We supply liquid chromatographs to laboratories and need a hand-operated six-port sample injector valve on its own bench stand.
The stand also holds columns beside the valve. Plan for 1,000 units a year.

1. In LOAD, a syringe fills an external tube loop at room pressure. In INJECT, the loop lies between pump and column. Both positions have hard stops and hold when released.
2. It seals at 340 bar as delivered. The laboratory can raise this to 400 bar with nothing more than a hex key.
3. The pump has an open way at every handle angle.
4. The valve adds at most 6 µL to the loop's volume.
5. Liquids are water, methanol, ethanol and acetonitrile, pH 2 to 9, at 4 to 80 °C.
6. All six connections take standard 10-32 coned fittings for 1/16 inch tube.
7. The syringe enters from the front. Its square-ended needle is 0.72 x 51 mm and its barrel up to 10 mm across. The needle must seal while filling.
8. Turning takes at most 35 N at the grip, also when set for 400 bar. A 100 N shove against a stop does no damage.
9. It holds pressure for a year at 50 injections a day without readjustment.
10. A contact closes in INJECT (5 V, a few mA) and ends in a two-way latching plug, pitch 2.54 mm.
11. The stand holds two columns of 6.35 mm and two of 9.5 mm, each 150 mm long and up to 80 g. Each goes in by hand with at most 25 N.
12. It holds a 6 to 7 mm bundle of loop tubing and has an M4 earth point.
13. It fits within 210 mm deep, 200 mm wide and 250 mm high, and weighs at most 3.5 kg.
14. It stays upright on a 10° slope. We would like it to stay put when turned with one hand.

**Design reasoning**

## What 400 bar asks of a hand-turned valve

The valve connects six ports in two patterns. A flat rotor with two arc grooves, pressed on a flat face with six holes, does this in one 60° turn. The pressing force must beat the liquid, yet the same force makes the friction that the hand feels. So the sealing circle must be small.

The holes lie on a 5 mm circle and the sealing land is 6.6 mm across, or 34.2 mm². If liquid at 34 MPa crept under the whole land, it would lift with 34.2 x 34 = 1,160 N. At 40 MPa that is 1,370 N. I set 2,100 N as delivered and 2,800 N for 400 bar, about 1.8 and 2 times the lift.

## Five choices, sized

| Question | Taken | Alternative | Why it loses |
|---|---|---|---|
| Port direction | tilted 30°, converging on the face | parallel ports running straight to the face | 4.83 mm threads with 2 mm walls need holes at 6.8 mm radius. The land grows to about 15 mm and the same pressure needs about 11 kN |
| Preload | screw through disc springs | screw alone | 2,100 N squeezes seal and holder by only about 0.09 mm, so 0.1 mm of wear takes all of it |
| Pump flow while turning | buried bypass to a seventh hole | grooves alone | the pump is shut off from 12° to 48° of the turn |
| Filling | needle passes through the rotor to the face | tube from a rear port to the front | 100 mm of 0.5 mm bore holds 20 µL of sample |
| Stand weight | 3 mm sheet plus a ballast plate in the base | 6 mm sheet throughout | about 3.9 kg, over the limit |

## The face and its preload

The rotor seal is polyimide on a lapped alumina disc: one soft face that can be replaced, one hard face that stays flat. The disc sits in a PEEK holder, which seals against disc and stator on lands of 7.2 mm. At 2,100 N these carry 2,100 / 40.7 = 52 MPa.

Four disc springs, as two opposed nested pairs, are pressed from a cone of 0.45 mm to 0.2 mm. One spring gives 1,400 N at 0.34 mm, so a nested pair at 0.25 mm gives 2 x 1,400 x 0.25 / 0.34 = 2,060 N. The stack moves 0.5 mm, so 0.1 mm of wear costs a fifth of the load and leaves about 1,680 N.

The adjusting screw is M20 x 1. A further 60° adds 0.17 mm and brings about 2,800 N. A ball thrust bearing keeps this load from adding friction at the screw. The load returns through three M4 stator screws: 2,800 / 3 / 8.78 = 106 MPa each.

## Keeping the pump open

A passage in the back of the ceramic leads from port 2 to a hole 39° further round. The leaving groove covers that hole until 51° of the turn to INJECT, and the arriving groove reaches port 2 at 48°. That is 3° of overlap.

Passages are 0.45 mm. Each is 12.8 mm long through stator, holder and ceramic, or 2.04 µL. Two passages and one groove add 4.8 µL, so loops are cut that much short.

## A needle through a turning shaft

The needle hole lies 2.5 mm off the axis, on the port circle. It faces port 4 in LOAD and vent 5 in INJECT. One unbroken 316 tube leads the needle from a PEEK funnel to a PTFE sleeve in the rotor seal. The sleeve's 0.70 mm bore grips the 0.72 mm needle. A spring holds the tube on the sleeve with 12 N. The needle stops on the ceramic, whose port is narrower than the needle.

A spring-spread PTFE lip seal keeps leaks from the disc springs. They drain through a slot at the stator joint.

## Stops, contact and handle

A 3 mm hardened pin in the shaft's head swings in a window of the stop ring. At 5 N m (100 N at the grip's tip, 50 mm out) it meets the flank with 5,000 / 13.9 = 360 N. Face friction holds both positions, so there is no detent.

A magnet in the head passes within 1.2 mm of a potted reed switch at INJECT.

The hub's two set screws sit in closed flats. With these loose, the hub slides inward and its slots take the adjuster's lugs, so the handle is the spanner.

## Stand and clips

One sheet with two bends makes base, riser and a panel leaning back 15°. The valve and the columns' spring clips sit behind the panel, the handle in front. Each column has two clips, on posts pressed into the panel. A releasable cable tie on a screw-on nylon base holds the loop tubing. Near each side, a 6 mm hole through base and ballast takes a screw into the bench. The earth screw has a toothed washer that bites through the paint.

## Pieces and processes at 1,000 a year

| Pieces | Material | Process | What it asks of the shape |
|---|---|---|---|
| Frame, ballast plate | DC01 | laser, bend, powder coat | one bend radius, holes clear of bends |
| Standoffs | 11SMnPb30 | turn, tap, knurl | thread run-out |
| Clips | 301 spring strip | cut and form on a multi-slide | inner bends of four thicknesses or more |
| Body, adjuster, shaft, hub | 303 | turn, mill | bore and thread in one chucking |
| Stop and stator rings | 6061-T6 | turn, mill, anodise | round window corners |
| Stator | 316 | turn, five-axis ports, lap | short fine holes |
| Stator face | alumina | press, fire, grind, lap | no undercuts, stock for grinding and lapping, radial keyways that allow for shrinkage |
| Holder, bearing ring, guide | PEEK | turn | a raised land on the holder |
| Rotor seal | polyimide | turn, mill grooves, polish | round-bottomed grooves |
| Isolation seal, needle sleeve | PTFE | turn | lead-ins |
| Needle tube, collar | 316 | cut from drawn tube | stock sizes |
| Rotor seal's band | 316 | turn | notch for levering |
| Grip | PA6-GF30 | injection mould | draft, even walls |
| Needle tube's spring | 304 | coil from wire | closed ends |

Disc springs, the lip seal's coil, thrust bearing, bush, pins, magnet, switch, plug, studs, feet, cable tie with its base, and fasteners are bought.

## Order of assembly

1. Press posts into the frame; fix ballast and feet.
2. Fit pins, magnet, bearing ring and isolation seal to the shaft, then tube spring, tube and guide.
3. Slide disc springs and bearing on the stem and enter the shaft from the rear of the body, against the adjuster.
4. Add stop ring, rotor seal, stator ring, then the stator with holder and ceramic. Tighten the three screws evenly.
5. Set the preload under pressure.
6. Screw the valve to the panel; add hub, grip, clips and the cable tie on its base.

## Check against the brief

| Need | Verdict |
|---|---|
| 1 Two positions | met: 60° between stops, held by friction of about 2,100 x 2.2 x 0.15 = 690 N mm, where the grip's weight turns with under 10 N mm |
| 2 340 and 400 bar | sealing to be tested; mean pressure over the whole land is 61 and 82 MPa. Tool met: the set screws need only a hex key |
| 3 Pump always open | met as drawn: 3° overlap, but that is 0.13 mm on the port circle; the tolerances of holes and groove ends must be summed to show that they leave some of it |
| 4 Added volume | met: 4.8 µL |
| 5 Liquids, pH, temperature | to be tested; wetted parts are 316, alumina, PEEK, polyimide and PTFE |
| 6 Six 10-32 ports | met: six 10-32 threads with 40° cones and 1.65 mm pilots for the 1.59 mm tube |
| 7 Syringe | length met: 50.5 mm from funnel to ceramic; barrel met: 10 mm across reaches 7.5 mm off the axis, where the hub's well leaves 8.4 mm; the sleeve's grip to be tested |
| 8 Turning force | to be tested; at friction 0.15, 2,800 x 2.2 x 0.15 = 0.92 N m, or 23 N at 40 mm, plus the lip seal and a higher start |
| 8 Shove at the stop | to be tested, chiefly at the set screws, which must carry 5 N m without slipping |
| 9 A year's wear | to be tested, together with creep of the PEEK lands at up to 2,800 / 40.7 = 69 MPa and 80 °C |
| 10 Contact and plug | plug met: two-way, latching, pitch 2.54 mm; switching angle to be tested |
| 11 Columns | to be tested; estimates are 6 N for a small column and 16 N for a large one; the clips must also keep 80 g from sliding down |
| 12 Tubing, earth | met: the cable tie draws tight on 6 and 7 mm alike, where a 7 mm P-clip would leave a 6 mm bundle loose; the earth screw is M4 |
| 13 Size, mass | met: 183 x 175 x 221 mm; frame 1.6, ballast 0.7, valve and small parts 0.6, so about 2.9 kg |
| 14 Slope | met: the centre of mass is about 67 mm up and 44 mm behind the front feet, so it tips near 33°, or near 30° with four 80 g columns in place |
| 14 One hand | met only when screwed to the bench; standing loose, it lifts at 28.5 x 69 / 180 = 11 N, and turning takes about 19 N |

When the stand is loose, the other hand must steady it. At this valve height, enough ballast would break the mass limit. So the base has its two holes, each for a 5 x 30 mm screw that reaches 19 mm into the bench. A 100 N shove at the grip's tip then pulls the far screw with (100 x 189 - 28.5 x 69) / 136.5 = 124 N. Over the 5 x 19 mm thread that is 0.4 MPa, which is little for wood or chipboard. The screws also hold the stand against the 90 N below, but tie it to one place. The buyer has yet to say whether benches may be drilled; if not, the wish for one-handed turning is missed.

Raising the preload is also heavy work: 2,800 N on a thread with friction 0.1 needs about 3.6 N m, or 90 N at the grip. That stays open: unless the buyer agrees to such a push, the grip must become longer.

design.py (build123d, millimetres) builds the pieces and their assembly, and ends with product, the parts list, where each made piece names the folder of its shop programs. Its other words: bodies: what moves as one, the first standing still; joins: how the copies of a body hold; joints: a tree, each at 0 in the pose drawn; holds_by: the pair that keeps a setting, or hand, or load; loose: taken away before the rest moves; stops: copies that meet at the end of a range; springs: their two ends; order: each copy with the way it comes from, and how far; show: about six seconds of the product at work; prop: only held or worked on; bends: pressed aside as the other moves; yearly: how many are made in a year; spec: the ratings, loads, sizes and flows of such a product; harnesses: wires and cables with their ends, holds and runs, cut to length. Part 1 of 2:

FILE: design.py
"""Manual six-port HPLC sample injector with position switch, on a bench stand with column clips."""
from math import asin, cos, degrees, radians, sin, tan

from build123d import *


# Stand
SHEET, BEND_R, CORNER_R = 3, 2, 5
DEPTH, RISER, PANEL_L, LEAN = 178, 31, 191, 15
WIDTH = 175
BALLAST_X, STUD_X, STUD_INSET, STUD_HEAD = 15, (35, 155), 20, 6
STUD_D, STUD_L, STUD_RIBS, STUD_RIB_L, STUD_CLEAR = 4, 10, 4.1, 2.5, 4.8
FOOT_D, FOOT_H, FOOT_X, FOOT_Y = 12, 5, (16, 170), 69
STUDS = [(x, y) for x in STUD_X for y in (STUD_INSET - WIDTH / 2, WIDTH / 2 - STUD_INSET)]
BENCH_HOLE, BENCH_HOLES = 6, [(110, y) for y in (STUD_INSET - WIDTH / 2, WIDTH / 2 - STUD_INSET)]  # for 5 mm screws, clear of the columns

# Places on the panel: across, and up from the bend
VALVE_UP, TOP_ROW, PANEL_HOLE = 102.5, 177, 21
SMALL_CLIPS = [(x, y) for x in (-72, 72) for y in (56.5, TOP_ROW)]
LARGE_CLIPS = [(x, y) for x in (-50, 50) for y in (75, TOP_ROW)]
EARTH_STUD, CLAMP_SCREW = (-22, 60.5), (0, 61.5)
POST_H, SMALL_POST_D, LARGE_POST_D = 12, 4.8, 9.5
POST_HOLE, POST_PIN, POST_THREAD = 4, 4.06, 5  # the spigot is knurled

# Column clips, for tubes of 1/4 and 3/8 inch
SMALL_CLIP = dict(t=0.25, width=8.5, base=3.8, leg=4.6, lean=32, cup=3.2, lip=1.9, corner=1.2)
LARGE_CLIP = dict(t=0.4, width=12.7, base=6, leg=6.7, lean=38, cup=4.75, lip=2.5, corner=2)
CLIP_FLARE, CLIP_HOLE = 45, 2.2

# Ware that the user puts in: a column tube of 1/4 inch, and a microlitre syringe with a square-ended 22 gauge needle
COLUMN_D, COLUMN_BORE, COLUMN_L = 6.35, 4.6, 150
COLUMN_SEAT, COLUMN_TRAVEL = 9.2, 8  # where the spread cups hold its axis, over the clip's base
NEEDLE_D, NEEDLE_LUMEN, NEEDLE_L, NEEDLE_TRAVEL = 0.72, 0.41, 51, 52
BARREL_D, BARREL_L = 6.6, 80

# Screws, dowels and edges
M4, M4_PITCH, M4_CORE, M4_CLEAR, RUNOUT = 4, 0.7, 3.3, 4.5, 2.1
CLIP_SCREW, CLIP_PITCH = 2, 0.4  # its head of 3.8 passes the 4 between the small clip's leaves
DOWEL, DOWEL_PRESS, DOWEL_SLIP, DOWEL_DEPTH = 2.5, 2.48, 2.55, 4
EDGE, RING_EDGE = 0.3, 0.5

# Housing; angles run from the far side over the top
VALVE_D, BODY_L, STOP_L, RING_L = 40, 22.5, 9.5, 12
BOLT_R, BOLTS, BOLT_THREAD = 15.25, (30, 150, 270), 8
MOUNTS, STATOR_PINS = (0, 180), (90, 210)
BORE, BODY_THREAD = 24.5, 6
RING_BORE, SPIGOT_D, SPIGOT_L = 21, 24.3, 4
THROW, WINDOW_AT, WINDOW_R, WINDOW_DEPTH, WINDOW_CORNER = 60, 90, 17.5, 4.5, 1.6
REED_AT, REED, SLOT_W, SLOT_DEPTH, DRAIN_DEPTH = 300, (7.5, 2.8, 2.5), 3, 2.6, 0.5

# Stator, with six 10-32 coned ports for 1/16 inch tube
STATOR_D, FLANGE_L, BOSS_D, BOSS_L, CROWN_D, SCALLOP_D = 39.5, 7, 29, 11, 12.7, 7.6
PORT_TILT, PORT_THREAD, PORT_PITCH, PORT_MOUTH = 30, 4.83, 0.794, 5.5
PORT_THREAD_L, PORT_CORE, PORT_CONE, PILOT_D, PILOT_L = 5, 4.05, 40, 1.65, 2.9  # the cone counts from the full thread's end
PORT_CORE_L = PORT_THREAD_L + 1.5 * PORT_PITCH  # room for the tap's lead
PORT_R, PASSAGE, NOSE_L = 2.5, 0.45, 3.5  # each passage holds 2 microlitres
PORT = {n: (n - 5) % 6 * 60 for n in range(1, 7)}  # 2 pump, 3 column, 1 and 4 loop, 5 and 6 vents
STATOR_L = BOSS_L + (BOSS_D - CROWN_D) / 2 * tan(radians(PORT_TILT))
PORT_L = (BOSS_D / 2 - PORT_R) * sin(radians(PORT_TILT)) + BOSS_L * cos(radians(PORT_TILT))
CONE_END = PORT_THREAD_L + (PORT_CORE - PILOT_D) / 2 / tan(radians(PORT_CONE / 2))
CONE_MOUTH = PILOT_D + 2 * (CONE_END - PORT_CORE_L) * tan(radians(PORT_CONE / 2))

# Stator face: a ceramic disc pressed into a holder; the preload seals both on their lands, and three pins take the torque
FACE_D, FACE_T, FACE_PRESS, KEY_W, KEY_R, KEY_DEPTH = 17, 3, 0.08, 2.6, 6.8, 1.9
LAND_D, BACK_LAND_D, LAND_H, LAND_FLANK = 6.6, 7.2, 0.3, 0.5
BYPASS_AT, BYPASS_W, BYPASS_DEPTH = PORT[2] + 39, 0.5, 0.45  # make-before-break passage, with 3 degrees of overlap
HOLDER_D, HOLDER_L, RIM_L, HOLDER_PIN_R, HOLDER_PINS = 20, 2, 2.2, 7, (30, 150, 250)
HOLDER_PIN_HOLE, HOLDER_PIN_DEPTH, HOLDER_PIN_PROUD = 2.45, 4.5, 1.7

# Rotor, drawn at INJECT
SEAL_D, SEAL_T, SEAL_PRESS, SEAL_PIN_R, SEAL_PINS = 18, 3.2, 0.06, 5.75, (45, 135, 225, 315)
GROOVES, GROOVE_W, GROOVE_DEPTH, GROOVE_ROUND = (PORT[1], PORT[3]), 0.6, 0.45, 0.25
BAND_D, BAND_L, NOTCH_W, NOTCH_DEPTH = 20, 2.8, 2, 0.8
SHAFT_D, STEM_L, HEAD_D, HEAD_L, STEP_D, STEP_L = 9.97, 35.5, 23, 6.5, 15.95, 4.8
FLAT_R, FLAT_W, SEAL_PIN_DEPTH = 4.5, 4, 3.5  # the flats' ends locate the set screws
PIN_D, PIN_L, PIN_HOLE, PIN_REACH, PIN_Z, PIN_AT = 3, 10, 2.98, 15.5, 4, WINDOW_AT + THROW / 2
MAGNET, MAGNET_HOLE, MAGNET_R, MAGNET_Z = 3, 3.05, 8.3, 2.8
COLLAR_BORE, COLLAR_L, BEARING_RING_D = 16, STEP_L / 2, 20.92
END_ROOM = 0.3  # behind the isolation seal's heel, so that the rotor seal seats on the shaft alone
BEARING_RING_L = STEP_L - COLLAR_L - END_ROOM
HEEL_D, HEEL_BORE, LIP_FLARE, CUP_R, CUP_W, CUP_DEPTH, CUP_COIL = 20.9, 16, 0.15, 9.25, 1.5, 1.8, 1.7

# Needle port, for a 22 gauge needle 0.72 x 51: one tube runs from guide to sleeve, and its spring lies dry around it
NEEDLE_BORE, TUBE_D, TUBE_HOLE, TUBE_MOUTH, TUBE_COLLAR_L = 0.8, 1.6, 2, 1.1, 2.5
SEAT_D, SEAT_L, SEAT_MOUTH = 1.65, 2.2, 2.1
SLEEVE_D, SLEEVE_BORE, SLEEVE_MOUTH, SLEEVE_L = 1.68, 0.7, 1.1, 1.5  # its bore grips the needle; seat and spring close it further
COIL_D, COIL_WIRE, COIL_L, COIL_FREE, COIL_TURNS = 2.7, 0.5, 17, 22.5, 24  # 12 N, or 7 MPa on the sleeve
COIL_HOLE, COIL_HOLE_L, GUIDE_HOLE, GUIDE_HOLE_L = 2.9, 21, 2.9, 8.5
GUIDE_D, GUIDE_L, GUIDE_HEAD_D, GUIDE_HEAD_L, FUNNEL_D, FUNNEL_ANGLE = 2.8, 8, 4.4, 1.5, 3, 60
SOCKET_D, SOCKET_L, GUIDE_TRAVEL = 1.55, 3, 0.5  # the guide grips the tube: a push re-forms the sleeve, and its head keeps the tube in

DISC_D, DISC_BORE, DISC_T, DISC_CONE = 20, 10.2, 1.1, 0.2
THRUST_BORE, THRUST_D, THRUST_L, BALL_D, BALLS = 10, 24, 9, 4.762, 10
ADJUSTER_D, ADJUSTER_PITCH, ADJUSTER_L, BUSH_D = 20, 1, 10, 12
LUG_W, LUG_H, LUG_BORE, LUG_D = 2.8, 2, 14.4, 18.6

# Handle
HUB_D, HUB_L, NECK_D, NECK_L, HUB_Z = 39.5, 16, 22, 8, -30
WELL_D, WELL_L, WELL_EDGE, WELL_CONE, HUB_BORE = 19.5, 15.2, 1, 2, 10
SET_SCREWS, SET_SCREW_Z, SPANNER_SLOTS, SPANNER_R = (150, 240), 18.7, (105, 285), 7.5
GRIP_AT, GRIP_REACH, GRIP_D, GRIP_TIP_D, GRIP_ROUND = 150, 50, 19.2, 13.3, 0.8
RECESS_D, RECESS_L = 9.5, 5
GRIP_WALL, GRIP_THREAD = 2.5, 6
GRIP_FOOT = 17  # where the saddle's lowest points lie, from the valve's axis

# Stations along the valve's axis, from the back of the panel
RING_Z = BODY_L + STOP_L
STATOR_Z = RING_Z + RING_L
HOLDER_Z = STATOR_Z - NOSE_L - HOLDER_L
FACE_Z = HOLDER_Z - FACE_T
SEAL_Z = FACE_Z - SEAL_T
CUP_Z = SEAL_Z - END_ROOM - COLLAR_L
HEAD_Z = SEAL_Z - STEP_L - HEAD_L
DISC_Z = HEAD_Z - 4 * DISC_T - 2 * DISC_CONE
THRUST_Z = DISC_Z - THRUST_L
FLAT_Z = HUB_Z + SET_SCREW_Z
GUIDE_Z = HEAD_Z - STEM_L - GUIDE_TRAVEL
TUBE_Z = GUIDE_Z + GUIDE_L - SOCKET_L
COIL_Z = SEAL_Z - COIL_HOLE_L
SLEEVE_Z = SEAL_Z + SEAT_L - SLEEVE_L
TUBE_L = SLEEVE_Z - TUBE_Z

# Loop clamp and lead
CLAMP_D, CLAMP_W, CLAMP_T, CLAMP_GRIP, CLAMP_HOLE_X, CLAMP_END = 7, 10, 1.2, 2.6, 11.5, 16.5
TIE_W, CRADLE = 4.8, 0.3  # the tie is drawn tight on 7 mm
LEAD_WAY, PLUG_AT, PLUG_DROOP = [(44, 13, 97), (46, 8, 89), (53, 3, 87.5), (64.5, 0, 85.5), (71.5, 0, 79)], (81, 0, 67.5), 44

BASE = (Align.CENTER, Align.CENTER, Align.MIN)
PANEL = Plane((SHEET, 0, RISER), x_dir=(0, 1, 0), z_dir=(cos(radians(LEAN)), 0, -sin(radians(LEAN))))
FLIP = Rot(X=180)


def polar(r, angle):
    return r * cos(radians(angle)), r * sin(radians(angle))


def circle_of(r, angles, z=0):
    return [Pos(*polar(r, a), z) for a in angles]


def radial(angle, r, z):
    """A place whose z points away from the axis."""
    return Rot(Z=angle) * Pos(r, 0, z) * Rot(Y=90)


def port(angle, depth=0):
    """A place on a port's axis, below its mouth; z points out of the port."""
    return Rot(Z=angle) * Pos(PORT_R, 0) * Rot(Y=PORT_TILT) * Pos(Z=PORT_L - depth)


def rims(part, d):
    return part.edges().filter_by(GeomType.CIRCLE).filter_by(lambda e: abs(2 * e.radius - d) < 0.001).sort_by(Axis.Z)


def make_frame():
    top = PANEL.from_local_coords((0, PANEL_L, 0)), PANEL.from_local_coords((0, PANEL_L, -SHEET))
    inner = [(SHEET, SHEET), (SHEET, RISER)]
    outer = [(0, RISER + SHEET * tan(radians(LEAN / 2))), (0, 0)]
    with BuildPart() as frame:
        with BuildSketch(Plane.XZ) as side:
            Polygon((DEPTH, 0), (DEPTH, SHEET), *inner, *[(p.X, p.Z) for p in top], *outer, align=None)
            for corners, r in ((inner, BEND_R), (outer, BEND_R + SHEET)):
                fillet([side.vertices().sort_by_distance(c)[0] for c in corners], r)
        extrude(amount=WIDTH / 2, both=True)
        across = frame.edges().filter_by(GeomType.LINE).filter_by(lambda e: abs(e.length - SHEET) < 0.001)
        fillet(across.group_by(Axis.X)[-1] + across.group_by(Axis.Z)[-1], CORNER_R)
        with Locations(*STUDS):
            Hole(STUD_CLEAR / 2, SHEET)
        with Locations(*BENCH_HOLES):
            Hole(BENCH_HOLE / 2, SHEET)
        with Locations(PANEL):
            with Locations(*SMALL_CLIPS, *LARGE_CLIPS):
                Hole(POST_HOLE / 2, SHEET)
            with Locations(EARTH_STUD, CLAMP_SCREW, *[Pos(0, VALVE_UP) * p for p in circle_of(BOLT_R, MOUNTS)]):
                Hole(M4_CLEAR / 2, SHEET)
            with Locations((0, VALVE_UP)):
                Hole(PANEL_HOLE / 2, SHEET)
    return frame.part


def make_ballast_plate():
    with BuildPart() as plate:
        with BuildSketch() as outline:
            with Locations((BALLAST_X, 0)):
                Rectangle(DEPTH - BALLAST_X, WIDTH, align=(Align.MIN, Align.CENTER))
            fillet(outline.vertices().group_by(Axis.X)[-1], CORNER_R)
        extrude(amount=SHEET)
        with Locations(*[(x, y, SHEET) for x, y in STUDS]):
            CounterSinkHole(STUD_D / 2, STUD_HEAD / 2, counter_sink_angle=90)
        with Locations(*BENCH_HOLES):
            Hole(BENCH_HOLE / 2)
    return plate.part


def make_standoff(d):
    with BuildPart() as post:
        Cylinder(d / 2, POST_H, align=BASE)
        with Locations((0, 0, -SHEET)):
            Cylinder(POST_PIN / 2, SHEET, align=BASE)
        chamfer(rims(post, POST_PIN)[0], EDGE)
        with Locations((0, 0, POST_H)):
            CounterBoreHole((CLIP_SCREW - CLIP_PITCH) / 2, CLIP_SCREW / 2, POST_THREAD, POST_THREAD + RUNOUT)
    return post.part


def leaf_bends(clip):
    """A leaf from the middle of the base to its lip: the flat before each bend, its angle, its inner radius."""
    t, lean = clip["t"], clip["lean"]
    return [(clip["base"], 90 + lean, 4 * t), (clip["leg"], -2 * lean, 4 * t),
            (1.2 * t, 2 * lean, clip["cup"]), (1.2 * t, -lean - CLIP_FLARE, 4 * t)]


def make_clip(clip):
    t = clip["t"]
    with BuildPart() as spring:
        with BuildSketch(Plane.XZ):
            with BuildLine():
                end, heading = Vector(0, t / 2), Vector(1, 0)
                for flat, angle, r in leaf_bends(clip):
                    start = end + heading * flat
                    centre = start + heading.rotate(Axis.Z, 90 if angle > 0 else -90) * (r + t / 2)
                    Line(end, start)
                    end = centre + (start - centre).rotate(Axis.Z, angle)
                    TangentArc(start, end, tangent=heading)
                    heading = heading.rotate(Axis.Z, angle)
                Line(end, end + heading * clip["lip"])
            trace(line_width=t)
        extrude(amount=clip["width"] / 2, both=True)
        chamfer(spring.edges().filter_by(lambda e: abs(e.length - t) < 0.001).group_by(Axis.Z)[-1], clip["corner"])
        mirror(about=Plane.YZ)
        Hole(CLIP_HOLE / 2, t)
    return spring.part


def make_body():
    with BuildPart() as body:
        Cylinder(VALVE_D / 2, BODY_L, align=BASE)
        chamfer(rims(body, VALVE_D), EDGE)
        with Locations((0, 0, BODY_L)):
            CounterBoreHole(ADJUSTER_D / 2, BORE / 2, BODY_L - BODY_THREAD)
        with Locations(*circle_of(BOLT_R, BOLTS, BODY_L), *[p * FLIP for p in circle_of(BOLT_R, MOUNTS)]):
            CounterBoreHole(M4_CORE / 2, M4 / 2, BOLT_THREAD, BOLT_THREAD + RUNOUT)
        with Locations(*circle_of(BOLT_R, MOUNTS, BODY_L)):
            Hole(DOWEL_SLIP / 2, DOWEL_DEPTH)
    return body.part


def make_adjuster():
    with BuildPart() as adjuster:
        Cylinder(ADJUSTER_D / 2, ADJUSTER_L, align=BASE)
        chamfer(rims(adjuster, ADJUSTER_D), (ADJUSTER_D - LUG_D) / 2)
        Hole(BUSH_D / 2)
        chamfer(rims(adjuster, BUSH_D)[0], EDGE)
        with BuildSketch():  # two lugs, which the hub's slots take as a spanner
            Circle(LUG_D / 2)
            Circle(LUG_BORE / 2, mode=Mode.SUBTRACT)
            Rectangle(ADJUSTER_D, LUG_W, mode=Mode.INTERSECT)
        extrude(amount=-LUG_H)
    return adjuster.part


def window_outline():
    """The window in which the rotor pin swings; its flanks are the two stops."""
    with BuildSketch() as window:
        with Locations(polar(-PIN_D / 2 / sin(radians(THROW / 2)), WINDOW_AT)):
            Polygon((0, 0), polar(VALVE_D, WINDOW_AT - THROW / 2), polar(VALVE_D, WINDOW_AT + THROW / 2), align=None)
        Circle(WINDOW_R, mode=Mode.INTERSECT)
        fillet(window.vertices().group_by(Axis.Y)[-1], WINDOW_CORNER)
    return window.sketch


def make_stop_ring():
    with BuildPart() as ring:
        Cylinder(VALVE_D / 2, STOP_L, align=BASE)
        chamfer(rims(ring, VALVE_D), RING_EDGE)
        Hole(BORE / 2)
        extrude(window_outline(), WINDOW_DEPTH, dir=(0, 0, 1), mode=Mode.SUBTRACT)
        with Locations(Rot(Z=REED_AT) * Pos(BOLT_R, 0)):
            Box(VALVE_D / 2, SLOT_W, 2 * SLOT_DEPTH, mode=Mode.SUBTRACT)
        with Locations(*circle_of(BOLT_R, BOLTS)):
            Hole(M4_CLEAR / 2)
        with Locations(*circle_of(BOLT_R, MOUNTS)):
            Hole(DOWEL_PRESS / 2)
    return ring.part


def make_stator_ring():
    with BuildPart() as ring:
        Cylinder(VALVE_D / 2, RING_L, align=BASE)
        chamfer(rims(ring, VALVE_D), RING_EDGE)
        with Locations((0, 0, -SPIGOT_L)):
            Cylinder(SPIGOT_D / 2, SPIGOT_L, align=BASE)
        Hole(RING_BORE / 2)
        chamfer(rims(ring, RING_BORE)[0], RING_EDGE)  # leads the isolation seal in
        with Locations(Rot(Z=REED_AT) * Pos(BOLT_R, 0, RING_L)):  # drain for leaks
            Box(VALVE_D / 2, SLOT_W, 2 * DRAIN_DEPTH, mode=Mode.SUBTRACT)
        with Locations(*circle_of(BOLT_R, BOLTS)):
            Hole(M4_CLEAR / 2)
        with Locations(*circle_of(BOLT_R, MOUNTS)):
            Hole(DOWEL_SLIP / 2, DOWEL_DEPTH)
        with Locations(*circle_of(BOLT_R, STATOR_PINS)):
            Hole(DOWEL_PRESS / 2)
    return ring.part


def make_port():
    """The room of one port, with its mouth at the origin."""
    lead_in = (PORT_MOUTH - PORT_THREAD) / 2
    with BuildPart() as room:
        with BuildSketch(Plane.XZ):
            Polygon((0, 1), (PORT_MOUTH / 2 + 1, 1), (PORT_THREAD / 2, -lead_in), (PORT_THREAD / 2, -PORT_THREAD_L),
                    (PORT_CORE / 2, -PORT_THREAD_L), (PORT_CORE / 2, -PORT_CORE_L), (CONE_MOUTH / 2, -PORT_CORE_L),
                    (PILOT_D / 2, -CONE_END), (PILOT_D / 2, -CONE_END - PILOT_L), (PASSAGE / 2, -CONE_END - PILOT_L),
                    (PASSAGE / 2, -PORT_L), (0, -PORT_L), align=None)
        revolve(axis=Axis.Z)
    return room.part


def make_stator():
    with BuildPart() as stator:
        with BuildSketch(Plane.XZ) as section:
            Polygon((0, -NOSE_L), (HOLDER_D / 2, -NOSE_L), (HOLDER_D / 2, 0), (STATOR_D / 2, 0), (STATOR_D / 2, FLANGE_L),
                    (BOSS_D / 2, FLANGE_L), (BOSS_D / 2, BOSS_L), (CROWN_D / 2, STATOR_L), (0, STATOR_L), align=None)
            chamfer(section.vertices().group_by(Axis.X)[-1], EDGE)
        revolve(axis=Axis.Z)
        with Locations(*circle_of(BOLT_R, BOLTS, FLANGE_L)):
            CounterBoreHole(M4_CLEAR / 2, SCALLOP_D / 2, 0)
        with Locations(*circle_of(BOLT_R, STATOR_PINS)):
            Hole(DOWEL_SLIP / 2, DOWEL_DEPTH)
        with Locations(*circle_of(HOLDER_PIN_R, HOLDER_PINS, -NOSE_L)):
            Hole(DOWEL_SLIP / 2, HOLDER_PIN_DEPTH)
        with Locations(*circle_of(PORT_R, PORT.values(), -NOSE_L)):
            Hole(PASSAGE / 2, NOSE_L + PASSAGE / 2)
        with Locations(*[port(a) for a in PORT.values()]):
            add(make_port(), mode=Mode.SUBTRACT)
    return stator.part


def make_stator_face(stock=0):
    top, d = Plane.XY.offset(FACE_T + stock), FACE_D + FACE_PRESS + 2 * stock
    with BuildPart() as face:
        with BuildSketch(Plane.XZ):
            Polygon((0, -stock), (LAND_D / 2 - stock * LAND_FLANK / LAND_H, -stock), (LAND_D / 2 + LAND_FLANK, LAND_H), (d / 2, LAND_H),
                    (d / 2, FACE_T - LAND_H), (BACK_LAND_D / 2, FACE_T - LAND_H), (BACK_LAND_D / 2, FACE_T + stock), (0, FACE_T + stock), align=None)
        revolve(axis=Axis.Z)
        chamfer(rims(face, d), EDGE + stock)
        with BuildSketch(top):  # radial keyways fit the pins, however it shrinks
            for a in HOLDER_PINS:
                SlotCenterPoint(polar(FACE_D / 2, a), polar(KEY_R, a), KEY_W)
        extrude(amount=-KEY_DEPTH - stock, mode=Mode.SUBTRACT)
        with BuildSketch(top):  # buried under the holder, from port 2 to the seventh hole
            SlotArc(Edge.make_circle(PORT_R, start_angle=PORT[2], end_angle=BYPASS_AT), BYPASS_W)
        extrude(amount=-BYPASS_DEPTH - stock, mode=Mode.SUBTRACT)
        with Locations(*circle_of(PORT_R, [*PORT.values(), BYPASS_AT])):
            Hole(PASSAGE / 2)
    return face.part


def make_face_holder():
    with BuildPart() as holder:
        with BuildSketch(Plane.XZ):  # the rim grips the ceramic
            Polygon((0, 0), (FACE_D / 2, 0), (FACE_D / 2, -RIM_L), (HOLDER_D / 2, -RIM_L), (HOLDER_D / 2, HOLDER_L - LAND_H),
                    (BACK_LAND_D / 2, HOLDER_L - LAND_H), (BACK_LAND_D / 2, HOLDER_L), (0, HOLDER_L), align=None)
        revolve(axis=Axis.Z)
        with Locations(*circle_of(PORT_R, PORT.values())):
            Hole(PASSAGE / 2)
        with Locations(*circle_of(HOLDER_PIN_R, HOLDER_PINS)):
            Hole(HOLDER_PIN_HOLE / 2)
    return holder.part


def make_rotor_seal():
    with BuildPart() as seal:
        Cylinder((SEAL_D + SEAL_PRESS) / 2, SEAL_T, align=BASE)
        chamfer(rims(seal, SEAL_D + SEAL_PRESS), EDGE)
        with BuildSketch(Plane.XY.offset(SEAL_T)):
            for start in GROOVES:
                SlotArc(Edge.make_circle(PORT_R, start_angle=start, end_angle=start + THROW), GROOVE_W)
        extrude(amount=-GROOVE_DEPTH, mode=Mode.SUBTRACT)
        fillet(seal.edges(Select.LAST).group_by(Axis.Z)[0], GROOVE_ROUND)
        with Locations(*circle_of(SEAL_PIN_R, SEAL_PINS)):  # it grips its pins, and is levered off
            Hole(DOWEL_PRESS / 2)
        with Locations(Pos(PORT_R, 0) * FLIP):
            CounterBoreHole(NEEDLE_BORE / 2, SEAT_D / 2, SEAT_L)
        chamfer(rims(seal, SEAT_D)[0], (SEAT_MOUTH - SEAT_D) / 2)
    return seal.part


def make_tube(d, bore, length):
    with BuildPart() as tube:
        Cylinder(d / 2, length, align=BASE)
        Hole(bore / 2)
    return tube.part


def make_seal_band():
    with BuildPart() as band:
        Cylinder(BAND_D / 2, BAND_L, align=BASE)
        Hole(SEAL_D / 2)
        with Locations(Rot(Z=PIN_AT) * Pos(SEAL_D / 2, 0)):  # the notch goes toward the rotor pin
            Box(BAND_D / 4, NOTCH_W, 2 * NOTCH_DEPTH, mode=Mode.SUBTRACT)
    return band.part


def make_bearing_ring():
    return make_tube(BEARING_RING_D, COLLAR_BORE, BEARING_RING_L)


def make_isolation_seal():
    """A cup with two flared lips, open toward the handle; the seal spring spreads them."""
    with BuildPart() as seal:
        with BuildSketch(Plane.XZ):
            Polygon((HEEL_BORE / 2 - LIP_FLARE, 0), (HEEL_D / 2 + LIP_FLARE, 0), (HEEL_D / 2, COLLAR_L), (HEEL_BORE / 2, COLLAR_L), align=None)
            with Locations((CUP_R, 0)):
                Rectangle(CUP_W, 2 * CUP_DEPTH, mode=Mode.SUBTRACT)
        revolve(axis=Axis.Z)
    return seal.part


def make_shaft():
    top = HEAD_L + STEP_L
    with BuildPart() as shaft:
        with BuildSketch(Plane.XZ):
            Polygon((0, -STEM_L), (SHAFT_D / 2, -STEM_L), (SHAFT_D / 2, 0), (HEAD_D / 2, 0), (HEAD_D / 2, HEAD_L),
                    (STEP_D / 2, HEAD_L), (STEP_D / 2, top), (0, top), align=None)
        revolve(axis=Axis.Z)
        chamfer([rims(shaft, SHAFT_D)[0], rims(shaft, STEP_D)[-1], *rims(shaft, HEAD_D)], EDGE)
        with Locations(Pos(PORT_R, 0, -STEM_L) * FLIP):
            CounterBoreHole(TUBE_HOLE / 2, GUIDE_HOLE / 2, GUIDE_HOLE_L)
        with Locations((PORT_R, 0, top)):
            Hole(COIL_HOLE / 2, COIL_HOLE_L)
        with Locations((SHAFT_D / 2, 0, -STEM_L)):  # step for the guide's head
            Box(SHAFT_D, 2 * SHAFT_D, 2 * GUIDE_HEAD_L, mode=Mode.SUBTRACT)
        with Locations(*[radial(a, FLAT_R, FLAT_Z - HEAD_Z) for a in SET_SCREWS]):
            Box(FLAT_W, SHAFT_D, SHAFT_D, align=BASE, mode=Mode.SUBTRACT)
        with Locations(*circle_of(SEAL_PIN_R, SEAL_PINS, top)):
            Hole(DOWEL_PRESS / 2, SEAL_PIN_DEPTH)
        with Locations(radial(PIN_AT, PIN_REACH - PIN_L, PIN_Z)):
            Cylinder(PIN_HOLE / 2, PIN_L, align=BASE, mode=Mode.SUBTRACT)
        with Locations(radial(REED_AT, MAGNET_R, MAGNET_Z)):
            Cylinder(MAGNET_HOLE / 2, PIN_L, align=BASE, mode=Mode.SUBTRACT)
    return shaft.part


def make_needle_seal():
    with BuildPart() as sleeve:
        Cylinder(SLEEVE_D / 2, SLEEVE_L, align=BASE)
        with Locations(FLIP):
            CounterSinkHole(SLEEVE_BORE / 2, SLEEVE_MOUTH / 2, counter_sink_angle=FUNNEL_ANGLE)
    return sleeve.part


def make_needle_tube():
    with BuildPart() as tube:
        Cylinder(TUBE_D / 2, TUBE_L, align=BASE)
        with Locations(FLIP):
            CounterSinkHole(NEEDLE_BORE / 2, TUBE_MOUTH / 2, counter_sink_angle=90)
    return tube.part


def make_tube_collar():
    return make_tube(COIL_D, TUBE_D, TUBE_COLLAR_L)


def make_tube_spring():
    return make_tube(COIL_D, COIL_D - 2 * COIL_WIRE, COIL_L)


def make_needle_guide():
    with BuildPart() as guide:
        Cylinder(GUIDE_HEAD_D / 2, GUIDE_HEAD_L, align=BASE)
        Cylinder(GUIDE_D / 2, GUIDE_L, align=BASE)
        chamfer(rims(guide, GUIDE_D)[-1], EDGE)
        with Locations(FLIP):
            CounterSinkHole(NEEDLE_BORE / 2, FUNNEL_D / 2, counter_sink_angle=FUNNEL_ANGLE)
        with Locations((0, 0, GUIDE_L)):
            Hole(SOCKET_D / 2, SOCKET_L)
    return guide.part


def make_hub():
    with BuildPart() as hub:
        Cylinder(HUB_D / 2, HUB_L, align=BASE)
        Cylinder(NECK_D / 2, HUB_L + NECK_L, align=BASE)
        with Locations(FLIP):
            CounterBoreHole(HUB_BORE / 2, WELL_D / 2, WELL_L)
        chamfer([*rims(hub, HUB_D), rims(hub, NECK_D)[-1], rims(hub, HUB_BORE)[-1]], EDGE)
        chamfer(rims(hub, WELL_D)[-1], WELL_CONE)
        chamfer(rims(hub, WELL_D)[0], WELL_EDGE)
        with BuildSketch(Plane.XY.offset(HUB_L)):
            for a in SPANNER_SLOTS:
                SlotCenterPoint(polar(NECK_D / 2, a), polar(SPANNER_R, a), SLOT_W)
        extrude(amount=NECK_L, mode=Mode.SUBTRACT)
        with Locations(*[radial(a, 0, SET_SCREW_Z) for a in SET_SCREWS]):
            Cylinder(M4 / 2, NECK_D, align=BASE, mode=Mode.SUBTRACT)
        with Locations(radial(GRIP_AT, HUB_D / 2, HUB_L / 2)):
            CounterBoreHole(M4_CORE / 2, M4 / 2, GRIP_THREAD, GRIP_THREAD + RUNOUT)
    return hub.part


def make_grip():
    """Along z, with the valve's axis along x at the origin."""
    seat, draft = GRIP_REACH - RECESS_L, RECESS_L * tan(radians(2))
    with BuildPart() as grip:
        with BuildSketch(Plane.XZ) as section:
            Polygon((GRIP_D / 2, GRIP_FOOT), (GRIP_TIP_D / 2, GRIP_REACH), (RECESS_D / 2 + draft, GRIP_REACH), (RECESS_D / 2, seat),
                    (M4_CLEAR / 2, seat), (M4_CLEAR / 2, seat - GRIP_WALL), (RECESS_D / 2, seat - GRIP_WALL),
                    (GRIP_D / 2 - GRIP_WALL, GRIP_FOOT), align=None)
            fillet(section.vertices().group_by(Axis.Y)[-1], GRIP_ROUND)
        revolve(axis=Axis.Z)
        Cylinder(HUB_D / 2, HUB_D, rotation=(0, 90, 0), mode=Mode.SUBTRACT)  # saddle on the hub
    return grip.part


# Bought parts
def make_hex_screw(d, length, head_d, head_h, edge, key):
    """With a hexagon socket: cap screw, button head or, without a head, set screw."""
    with BuildPart() as screw:
        with Locations(FLIP):
            Cylinder(d / 2, length, align=BASE)
        chamfer(rims(screw, d)[0], 0.12 * d)
        if head_h:
            Cylinder(head_d / 2, head_h, align=BASE)
            fillet(rims(screw, head_d)[-1], edge)
        with BuildSketch(Plane.XY.offset(head_h)):
            RegularPolygon(key / 2, 6, major_radius=False)
        extrude(amount=-0.7 * key, mode=Mode.SUBTRACT)
    return screw.part


def make_pan_screw(length):
    d, head_d, head_h = M4, 8, 3.1
    with BuildPart() as screw:
        Cylinder(head_d / 2, head_h, align=BASE)
        fillet(rims(screw, head_d)[-1], 0.6 * head_h)
        with Locations(FLIP):
            Cylinder(d / 2, length, align=BASE)
        chamfer(rims(screw, d)[0], 0.12 * d)
        for plane in (Plane.XZ, Plane.YZ):  # cross recess
            with BuildSketch(plane):
                Polygon((-0.55 * d, head_h), (-0.15 * d, 0.3 * head_h), (0.15 * d, 0.3 * head_h), (0.55 * d, head_h), align=None)
            extrude(amount=0.11 * d, both=True, mode=Mode.SUBTRACT)
    return screw.part


def make_nut(d, flats, height):
    with BuildPart() as nut:
        Cylinder(0.58 * flats, height, align=BASE)
        chamfer(nut.edges().filter_by(GeomType.CIRCLE), 0.07 * flats)
        with BuildSketch():
            RegularPolygon(flats / 2, 6, major_radius=False)
        extrude(amount=height, mode=Mode.INTERSECT)
        Hole(d / 2)
    return nut.part


def make_pin(d, length):
    with BuildPart() as pin:
        Cylinder(d / 2, length, align=BASE)
        chamfer(rims(pin, d), d / 10)
    return pin.part


def make_stud():
    with BuildPart() as stud:
        Cone(STUD_HEAD / 2, 0, STUD_HEAD / 2, align=BASE)
        Cylinder(STUD_RIBS / 2, STUD_RIB_L, align=BASE)
        Cylinder(STUD_D / 2, STUD_L, align=BASE)
        chamfer(rims(stud, STUD_D)[-1], 0.12 * STUD_D)
    return stud.part


def make_foot():
    with BuildPart() as foot:
        with Locations(FLIP):
            Cone(FOOT_D / 2, FOOT_D / 2 - 1, FOOT_H, align=BASE)
    return foot.part


def make_lock_washer():
    with BuildPart() as washer:
        add(make_tube(7.6, 4.6, 0.9))
        with Locations(Location((3.8, 0, 0.45), (30, 0, 0))):
            Box(3.8, 0.3, 3.6, mode=Mode.SUBTRACT)
    return washer.part


def make_toothed_washer():
    with BuildPart() as washer:  # bites through the paint under the earth screw's head
        add(make_tube(8, 4.3, 0.5))
        with PolarLocations(4, 8):
            Box(2, 1.2, 2, mode=Mode.SUBTRACT)
    return washer.part


def make_seal_spring():
    with BuildPart() as coil:
        Torus(CUP_R, CUP_COIL / 2, align=BASE)
    return coil.part


def make_disc_spring():
    with BuildPart() as disc:
        with BuildSketch(Plane.XZ):
            Polygon((DISC_D / 2, 0), (DISC_D / 2, DISC_T), (DISC_BORE / 2, DISC_T + DISC_CONE), (DISC_BORE / 2, DISC_CONE), align=None)
        revolve(axis=Axis.Z)
    return disc.part


def make_race(bore, d):
    with BuildPart() as race:
        add(make_tube(d, bore, (THRUST_L - 0.55 * BALL_D) / 2))
        fillet(race.edges().filter_by(GeomType.CIRCLE).group_by(Axis.Z)[0], EDGE)
        with Locations((0, 0, THRUST_L / 2 + 0.02 * BALL_D - 0.02)):
            Torus((THRUST_BORE + THRUST_D) / 4, 0.52 * BALL_D, mode=Mode.SUBTRACT)
    return race.part


def make_ball_cage():
    track = (THRUST_BORE + THRUST_D) / 4
    with BuildPart() as cage:
        Cylinder(track + 0.58 * BALL_D, 0.35 * BALL_D)
        Hole(track - 0.58 * BALL_D)
        with PolarLocations(track, BALLS):
            Sphere(BALL_D / 2)
    return cage.part


def make_loop_clamp():
    """A releasable cable tie on its screw-on base, with the bundle along y."""
    r = CLAMP_D / 2
    middle = CLAMP_GRIP - CRADLE + r
    with BuildPart() as clamp:
        with Locations((CLAMP_END, 0, 0)):
            Box(CLAMP_END + CLAMP_D, CLAMP_W, CLAMP_GRIP, align=(Align.MAX, Align.CENTER, Align.MIN))
        with Locations((0, 0, middle)):
            Cylinder(r + CLAMP_T, TIE_W, rotation=(90, 0, 0))
            Cylinder(r, 2 * CLAMP_W, rotation=(90, 0, 0), mode=Mode.SUBTRACT)
        with Locations((0, 0, middle + r + CLAMP_T / 2)):  # the tie's head
            Box(5, 7, 4.5, align=BASE)
        with Locations((0, 0, middle + r + CLAMP_T)):  # its free end
            Box(CLAMP_T, TIE_W, 7, align=BASE)
        with Locations((CLAMP_HOLE_X, 0)):
            Hole(2.2)
    return clamp.part


def make_reed_switch():
    with BuildPart() as reed:
        Box(*REED, align=(Align.MAX, Align.CENTER, Align.MIN))
    return reed.part


def make_plug():
    """Two-way latching housing, pitch 2.54; the wires enter at x = 0."""
    with BuildPart() as plug:
        Box(15, 5.1, 2.6, align=(Align.MIN, Align.CENTER, Align.CENTER))
        with BuildSketch(Plane.XZ):  # latch with its barb and thumb pad
            Polygon((14, 1.3), (13.4, 3.3), (9.6, 3.3), (8.2, 4.4), (7.8, 3.3), (5, 3.3), (4, 5.4), (3, 5.4), (1.8, 3.4), (2, 1.3),
                    (5.4, 1.3), (5, 2.8), (12.8, 2.8), (13, 1.3), align=None)
        extrude(amount=1.5, both=True)
        with Locations((14, 0, -1.6)), GridLocations(0, 4.3, 1, 2):  # polarising ribs
            Box(2, 0.8, 0.8)
        with Locations((15, 0, 0)), GridLocations(0, 2.54, 1, 2):
            Box(12, 1, 1, mode=Mode.SUBTRACT)
    return plug.part


def make_column_tube():
    return make_tube(COLUMN_D, COLUMN_BORE, COLUMN_L)


def make_syringe_needle():
    return make_tube(NEEDLE_D, NEEDLE_LUMEN, NEEDLE_L)


def make_syringe_barrel():
    return make_pin(BARREL_D, BARREL_L)

STAND = Pos(Z=FOOT_H)
BACK = STAND * PANEL.location
VALVE = BACK * Pos(0, VALVE_UP)
NEEDLE = VALVE * Pos(PORT_R, 0)
HANDLE = VALVE * radial(GRIP_AT, 0, HUB_Z + HUB_L / 2)
SWITCH = VALVE * Rot(Z=REED_AT) * Pos(VALVE_D / 2, 0, BODY_L + SLOT_DEPTH - REED[2])
PLUG = Pos(PLUG_AT) * Rot(Y=PLUG_DROOP)
COLUMN = BACK * Pos((Vector(SMALL_CLIPS[0]) + Vector(SMALL_CLIPS[1])) / 2) * Pos(Z=POST_H + COLUMN_SEAT)
BARREL = NEEDLE * Pos(Z=FACE_Z - NEEDLE_L) * FLIP

if __name__ == "__main__":
    small_post, large_post, small_clip, large_clip = make_standoff(SMALL_POST_D), make_standoff(LARGE_POST_D), make_clip(SMALL_CLIP), make_clip(LARGE_CLIP)
    stud, nut, foot, clip_screw, disc = make_stud(), make_nut(M4, 7, 3.2), make_foot(), make_hex_screw(CLIP_SCREW, 4, 3.8, 2, 0.2, 1.5), make_disc_spring()
    stator_screw, mount_screw, set_screw = make_hex_screw(M4, 35, 7, 4, 0.4, 3), make_hex_screw(M4, 10, 7.6, 2.2, 1.9, 2.5), make_hex_screw(M4, 6, 0, 0, 0, 2)
    seal_pin, ring_pin, stator_pin, washer = make_pin(DOWEL, 6), make_pin(DOWEL, 16), make_pin(DOWEL, 8), make_tube(9, 4.3, 0.8)
    assembly = Compound(children=[
        STAND * make_frame(),  # Frame-1
        STAND * Pos(Z=SHEET) * make_ballast_plate(),  # Ballast plate-1
        *[STAND * Pos(x, y, 2 * SHEET) * FLIP * stud for x, y in STUDS],  # Stud
        *[STAND * Pos(x, y) * FLIP * nut for x, y in STUDS],  # Stud nut
        *[STAND * Pos(x, y) * foot for x in FOOT_X for y in (-FOOT_Y, FOOT_Y)],  # Foot
        *[BACK * Pos(x, y) * small_post for x, y in SMALL_CLIPS],  # Small standoff
        *[BACK * Pos(x, y) * large_post for x, y in LARGE_CLIPS],  # Large standoff
        *[BACK * Pos(x, y, POST_H) * small_clip for x, y in SMALL_CLIPS],  # Small clip
        *[BACK * Pos(x, y, POST_H) * large_clip for x, y in LARGE_CLIPS],  # Large clip
        *[BACK * Pos(x, y, POST_H + SMALL_CLIP["t"]) * clip_screw for x, y in SMALL_CLIPS],  # Clip screw
        *[BACK * Pos(x, y, POST_H + LARGE_CLIP["t"]) * clip_screw for x, y in LARGE_CLIPS],  # Clip screw
        BACK * Pos(*CLAMP_SCREW) * Rot(Z=90) * Pos(X=-CLAMP_HOLE_X) * make_loop_clamp(),  # Loop clamp-1
        BACK * Pos(*CLAMP_SCREW, CLAMP_GRIP) * washer,  # Washer-1
        BACK * Pos(*CLAMP_SCREW, -SHEET) * FLIP * make_pan_screw(10),  # Clamp screw-1
        BACK * Pos(*CLAMP_SCREW, CLAMP_GRIP + 0.8) * nut,  # Clamp nut-1
        BACK * Pos(*EARTH_STUD, -SHEET) * FLIP * make_toothed_washer(),  # Toothed washer-1
        BACK * Pos(*EARTH_STUD, -SHEET - 0.5) * FLIP * make_pan_screw(16),  # Earth screw-1
        BACK * Pos(*EARTH_STUD) * washer,  # Washer-2
        BACK * Pos(*EARTH_STUD, 0.8) * make_lock_washer(),  # Lock washer-1
        BACK * Pos(*EARTH_STUD, 1.7) * nut,  # Earth nut-1
        VALVE * make_body(),  # Body-1
        *[VALVE * p * FLIP * mount_screw for p in circle_of(BOLT_R, MOUNTS, -SHEET)],  # Mounting screw
        VALVE * Pos(Z=THRUST_Z - ADJUSTER_L) * make_adjuster(),  # Pressure adjusting screw-1
        VALVE * Pos(Z=THRUST_Z - ADJUSTER_L) * make_tube(BUSH_D, THRUST_BORE, ADJUSTER_L),  # Bush-1
        VALVE * Pos(Z=THRUST_Z) * make_race(THRUST_BORE + 1, THRUST_D),  # Housing race-1
        VALVE * Pos(Z=THRUST_Z + THRUST_L / 2) * make_ball_cage(),  # Ball cage-1
        VALVE * Pos(Z=DISC_Z) * FLIP * make_race(THRUST_BORE, THRUST_D - 0.2),  # Shaft race-1
        *[VALVE * Pos(Z=DISC_Z + n * DISC_T) * disc for n in (0, 1)],  # Disc spring
        *[VALVE * Pos(Z=HEAD_Z - n * DISC_T) * FLIP * disc for n in (1, 0)],  # Disc spring
        VALVE * Pos(Z=HEAD_Z) * make_shaft(),  # Shaft-1
        VALVE * radial(PIN_AT, PIN_REACH - PIN_L, HEAD_Z + PIN_Z) * make_pin(PIN_D, PIN_L),  # Rotor pin-1
        VALVE * radial(REED_AT, MAGNET_R, HEAD_Z + MAGNET_Z) * make_pin(MAGNET, MAGNET),  # Magnet-1
        *[VALVE * p * seal_pin for p in circle_of(SEAL_PIN_R, SEAL_PINS, SEAL_Z - SEAL_PIN_DEPTH)],  # Seal pin
        VALVE * Pos(Z=SEAL_Z - STEP_L) * make_bearing_ring(),  # Bearing ring-1
        VALVE * Pos(Z=CUP_Z) * make_isolation_seal(),  # Isolation seal-1
        VALVE * Pos(Z=CUP_Z + CUP_DEPTH - CUP_COIL) * make_seal_spring(),  # Seal spring-1
        VALVE * Pos(Z=SEAL_Z) * make_rotor_seal(),  # Rotor seal-1
        VALVE * Pos(Z=SEAL_Z) * make_seal_band(),  # Seal band-1
        NEEDLE * Pos(Z=SLEEVE_Z) * make_needle_seal(),  # Needle seal-1
        NEEDLE * Pos(Z=TUBE_Z) * make_needle_tube(),  # Needle tube-1
        NEEDLE * Pos(Z=COIL_Z + COIL_L) * make_tube_collar(),  # Tube collar-1
        NEEDLE * Pos(Z=COIL_Z) * make_tube_spring(),  # Tube spring-1
        NEEDLE * Pos(Z=GUIDE_Z) * make_needle_guide(),  # Needle guide-1
        VALVE * Pos(Z=BODY_L) * make_stop_ring(),  # Stop ring-1
        *[VALVE * p * ring_pin for p in circle_of(BOLT_R, MOUNTS, BODY_L + STOP_L / 2 - 8)],  # Ring pin
        SWITCH * make_reed_switch(),  # Reed switch-1
        PLUG * make_plug(),  # Plug-1
        VALVE * Pos(Z=RING_Z) * make_stator_ring(),  # Stator ring-1
        *[VALVE * p * stator_pin for p in circle_of(BOLT_R, STATOR_PINS, STATOR_Z - 5)],  # Stator pin
        VALVE * Pos(Z=FACE_Z) * make_stator_face(),  # Stator face-1
        VALVE * Pos(Z=HOLDER_Z) * make_face_holder(),  # Face holder-1
        *[VALVE * p * stator_pin for p in circle_of(HOLDER_PIN_R, HOLDER_PINS, HOLDER_Z - HOLDER_PIN_PROUD)],  # Holder pin
        VALVE * Pos(Z=STATOR_Z) * make_stator(),  # Stator-1
        *[VALVE * p * stator_screw for p in circle_of(BOLT_R, BOLTS, STATOR_Z + FLANGE_L)],  # Stator screw
        VALVE * Pos(Z=HUB_Z) * make_hub(),  # Hub-1
        *[VALVE * radial(a, FLAT_R + 6, FLAT_Z) * set_screw for a in SET_SCREWS],  # Set screw
        HANDLE * make_grip(),  # Grip-1
        HANDLE * Pos(Z=GRIP_REACH - RECESS_L) * make_pan_screw(30),  # Grip screw-1
        COLUMN * Rot(X=90) * Pos(Z=-COLUMN_L / 2) * make_column_tube(),  # Column tube-1
        NEEDLE * Pos(Z=FACE_Z - NEEDLE_L) * make_syringe_needle(),  # Syringe needle-1
        BARREL * make_syringe_barrel(),  # Syringe barrel-1
    ])


def at(place, x=0, y=0, z=0):
    return list((place * Pos(x, y, z)).position)


def way(place, x=0, y=0, z=1):
    return list((place * Pos(x, y, z)).position - place.position)


def copies(name, count):
    return [f"{name}-{n + 1}" for n in range(count)]


def made(name, material, finish, **more):
    return {name: {"folder": name.lower().replace(" ", "_"), "material": material, "finish": finish, **more}}


def put(names, direction, travel=20):
    return {"put": names.split(", ") if isinstance(names, str) else names, "from": direction, "travel": travel}


def group(name, first, *steps):
    return {"group": name, "steps": [{"put": [first]}, *steps]}


def flow(inlet, outlet, open_at, bar):
    return {"of": "water", "bar": bar, "in": inlet, "out": outlet, "open": {"valve": open_at}, "shut": {"valve": LOAD + INJECT - open_at}, "bore": 0.4}


LOAD, INJECT, BAR = -THROW, 0, 340
REAR, FRONT, UP, DOWN = way(VALVE), way(VALVE, z=-1), [0, 0, 1], [0, 0, -1]
MOUTH = {n: at(VALVE * Pos(Z=STATOR_Z) * port(a, 2)) for n, a in PORT.items()}
PAINT, STAINLESS, SPRING_STRIP = "#c4c4b8 paint", "stainless steel", "#948a80 steel"
THRUST = {"bought": "stainless thrust ball bearing 51100, 10 x 24 x 9", "material": "stainless steel 440C", "finish": "ground steel"}
TURN = {"joint": "valve", "grip": "Grip-1", "at": at(HANDLE, z=40), "hold": "Frame-1", "source": "worked",
        "by": [["Rotor seal-1", "Stator face-1"], ["Isolation seal-1", "Stator ring-1"], *copies("Disc spring", 4)]}
SYRINGE = {"bought": "microlitre syringe with fixed needle, 22 gauge, 0.72 x 51, square end", "prop": True}
STROKE = {"joint": "needle", "grip": "Syringe barrel-1", "at": at(BARREL, z=BARREL_L / 2), "hold": "Frame-1", "source": "worked",
          "by": [["Needle seal-1", "Syringe needle-1"], "Tube spring-1", "pressure in the confined PTFE"]}
COLUMN_CLIPS = copies("Small clip", 2)

product = {
    "name": "Manual six-port HPLC injector on a bench stand",
    "yearly": 1000,
    "pieces": {
        **made("Frame", "steel DC01", PAINT),
        **made("Ballast plate", "steel DC01", PAINT),
        **made("Small standoff", "free-cutting steel 11SMnPb30", PAINT),
        **made("Large standoff", "free-cutting steel 11SMnPb30", PAINT),
        **made("Small clip", "stainless spring steel 301", SPRING_STRIP, flexible=True),
        **made("Large clip", "stainless spring steel 301", SPRING_STRIP, flexible=True),
        **made("Body", "stainless steel 303", "matte stainless steel",
               threads=[{"male": False, "d": ADJUSTER_D, "pitch": ADJUSTER_PITCH, "from": [0, 0, 0], "to": [0, 0, BODY_THREAD]}]),
        **made("Pressure adjusting screw", "stainless steel 303", "dark grey steel",
               threads=[{"male": True, "d": ADJUSTER_D, "pitch": ADJUSTER_PITCH, "from": [0, 0, 0], "to": [0, 0, ADJUSTER_L]}]),
        **made("Stop ring", "aluminium 6061-T6", "black anodised"),
        **made("Stator ring", "aluminium 6061-T6", "black anodised"),
        **made("Stator", "stainless steel 316", STAINLESS,
               threads=[{"male": False, "d": PORT_THREAD, "pitch": PORT_PITCH, "from": at(port(a)), "to": at(port(a, PORT_THREAD_L))} for a in PORT.values()]),
        **made("Stator face", "ceramic Al2O3", "#f0ead8 ceramic"),
        **made("Face holder", "PEEK", "#c2b08e plastic"),
        **made("Rotor seal", "polyimide", "#2b2622 plastic"),
        **made("Seal band", "stainless steel 316", STAINLESS),
        **made("Shaft", "stainless steel 303", STAINLESS),
        **made("Bearing ring", "PEEK", "#c2b08e plastic"),
        **made("Isolation seal", "PTFE", "white plastic", flexible=True),
        **made("Needle seal", "PTFE", "white plastic"),
        **made("Needle tube", "stainless steel 316", STAINLESS),
        **made("Tube collar", "stainless steel 316", STAINLESS),
        **made("Tube spring", "stainless steel 304", STAINLESS),
        **made("Needle guide", "PEEK", "#c2b08e plastic"),
        **made("Hub", "stainless steel 303", "matte stainless steel"),
        **made("Grip", "PA6-GF30", "#1d1f24 plastic"),
        "Stud": {"bought": "self-clinching flush-head stud M4 x 10", "material": "steel", "finish": PAINT, "grams": 1,
                 "threads": [{"male": True, "d": STUD_D, "pitch": M4_PITCH, "from": [0, 0, STUD_RIB_L], "to": [0, 0, STUD_L]}]},
        "Stud nut": {"bought": "ISO4032 M4"},
        "Foot": {"bought": "FOOT 12x5"},
        "Clip screw": {"bought": "ISO4762 M2x4", "finish": STAINLESS},
        "Loop clamp": {"bought": "releasable nylon cable tie 4.8 wide, with screw-on tie base 10 wide for M4, natural", "material": "PA6", "finish": "white plastic", "grams": 1},
        "Clamp screw": {"bought": "ISO7045 M4x10", "finish": STAINLESS},
        "Clamp nut": {"bought": "ISO4032 M4", "finish": STAINLESS},
        "Earth screw": {"bought": "ISO7045 M4x16", "finish": STAINLESS},
        "Washer": {"bought": "ISO7089 M4", "finish": STAINLESS},
        "Lock washer": {"bought": "spring lock washer M4, DIN 127 B, 4.1 x 7.6 x 0.9", "material": "stainless spring steel 301", "finish": STAINLESS, "grams": 0.2},
        "Toothed washer": {"bought": "toothed lock washer M4, DIN 6797 A, 4.3 x 8 x 0.5", "material": "stainless spring steel 301", "finish": STAINLESS, "grams": 0.1},
        "Earth nut": {"bought": "ISO4032 M4", "finish": STAINLESS},
        "Mounting screw": {"bought": "ISO7380 M4x10", "finish": STAINLESS},
        "Bush": {"bought": "wrapped composite bush 10 x 12 x 10", "material": "steel backed bronze with PTFE", "finish": "dark grey steel", "grams": 2.4},
        "Housing race": {**THRUST, "grams": 7.4},
        "Ball cage": {**THRUST, "grams": 5},
        "Shaft race": {**THRUST, "grams": 7.6},
        "Disc spring": {"bought": "stainless disc spring DIN 2093 A, 20 x 10.2 x 1.1, 1400 N", "material": "stainless spring steel 301", "finish": STAINLESS, "grams": 2},
        "Seal spring": {"bought": "canted coil spring ring for PTFE seals, 16.8 x 1.7, light load", "material": "stainless steel 316", "finish": STAINLESS, "grams": 0.2},
        "Rotor pin": {"bought": "hardened dowel pin 3 m6 x 10, stainless, ISO 8734", "material": "stainless steel 440C", "finish": "ground steel", "grams": 0.55},
        "Seal pin": {"bought": "ISO2338 2.5x6", "finish": STAINLESS},
        "Holder pin": {"bought": "ISO2338 2.5x8", "finish": STAINLESS},
        "Ring pin": {"bought": "ISO2338 2.5x16", "finish": STAINLESS},
        "Stator pin": {"bought": "ISO2338 2.5x8", "finish": STAINLESS},
        "Magnet": {"bought": "MAGNET 3x3"},
        "Reed switch": {"bought": "potted reed switch, normally open, 30 V 0.1 A, with leads", "material": "epoxy", "finish": "black plastic", "grams": 0.2},
        "Plug": {"bought": "SL 2.54 latching plug, 2-way", "material": "PA6", "finish": "black plastic", "grams": 0.4},
        "Stator screw": {"bought": "ISO4762 M4x35", "finish": "blackened steel"},
        "Set screw": {"bought": "ISO4026 M4x6", "finish": "blackened steel"},
        "Grip screw": {"bought": "ISO7045 M4x30", "finish": STAINLESS},
        "Column tube": {"bought": "HPLC column tube 6.35 x 4.6 x 150", "material": "stainless steel 316", "finish": STAINLESS, "grams": 18, "prop": True},
        "Syringe needle": {**SYRINGE, "material": "stainless steel 304", "finish": STAINLESS, "grams": 0.1},
        "Syringe barrel": {**SYRINGE, "material": "borosilicate glass 3.3", "finish": "clear", "grams": 6},
    },
    "bodies": {
        "stand": ["Frame-1"],
        "rotor": ["Shaft-1", "Rotor pin-1", "Magnet-1", *copies("Seal pin", 4), "Bearing ring-1", "Isolation seal-1", "Seal spring-1", "Rotor seal-1", "Seal band-1",
                  "Needle seal-1", "Needle tube-1", "Tube collar-1", "Tube spring-1", "Needle guide-1", *copies("Disc spring", 4), "Shaft race-1", "Ball cage-1",
                  "Hub-1", *copies("Set screw", 2), "Grip-1", "Grip screw-1"],
        "column": ["Column tube-1"],
        "syringe": ["Syringe needle-1", "Syringe barrel-1"],
    },
    "joins": [
        *[[c, "Ballast plate-1", "press"] for c in copies("Stud", 4)],
        *[[c, "Frame-1", "glue"] for c in copies("Foot", 4)],
        *[[c, "Frame-1", "press"] for c in copies("Small standoff", 4) + copies("Large standoff", 4)],
        *[[c, "Shaft-1", "press"] for c in ["Rotor pin-1", *copies("Seal pin", 4), "Isolation seal-1"]],
        *[[c, "Rotor seal-1", "press"] for c in ["Seal band-1", "Needle seal-1", *copies("Seal pin", 4)]],
        *[[c, "Stop ring-1", "press"] for c in copies("Ring pin", 2)],
        *[[c, "Stator ring-1", "press"] for c in copies("Stator pin", 2)],
        *[[c, "Face holder-1", "press"] for c in ["Stator face-1", *copies("Holder pin", 3)]],
        ["Needle guide-1", "Needle tube-1", "press"], ["Tube collar-1", "Needle tube-1", "crimp"], ["Seal spring-1", "Isolation seal-1", "press"],
        ["Bush-1", "Pressure adjusting screw-1", "press"], ["Magnet-1", "Shaft-1", "glue"], ["Reed switch-1", "Stop ring-1", "glue"],
    ],
    "joints": [{"name": "valve", "type": "hinge", "on": "stand", "moves": "rotor", "at": at(VALVE), "axis": REAR, "range": [LOAD, INJECT],
                "holds_by": ["Rotor seal-1", "Stator face-1"]},
               {"name": "column", "type": "slide", "on": "stand", "moves": "column", "at": at(COLUMN), "axis": REAR, "range": [0, COLUMN_TRAVEL],
                "loose": True, "holds_by": ["Small clip-1", "Column tube-1"]},
               {"name": "needle", "type": "slide", "on": "rotor", "moves": "syringe", "at": at(NEEDLE, z=SLEEVE_Z), "axis": FRONT, "range": [0, NEEDLE_TRAVEL],
                "loose": True, "holds_by": ["Needle seal-1", "Syringe needle-1"]}],
    "springs": [{"copy": "Tube spring-1", "from": ["rotor", at(NEEDLE, z=COIL_Z)], "to": ["rotor", at(NEEDLE, z=COIL_Z + COIL_L)]}],
    "bends": [["Isolation seal-1", "Stator ring-1"], *[[c, "Column tube-1"] for c in COLUMN_CLIPS]],
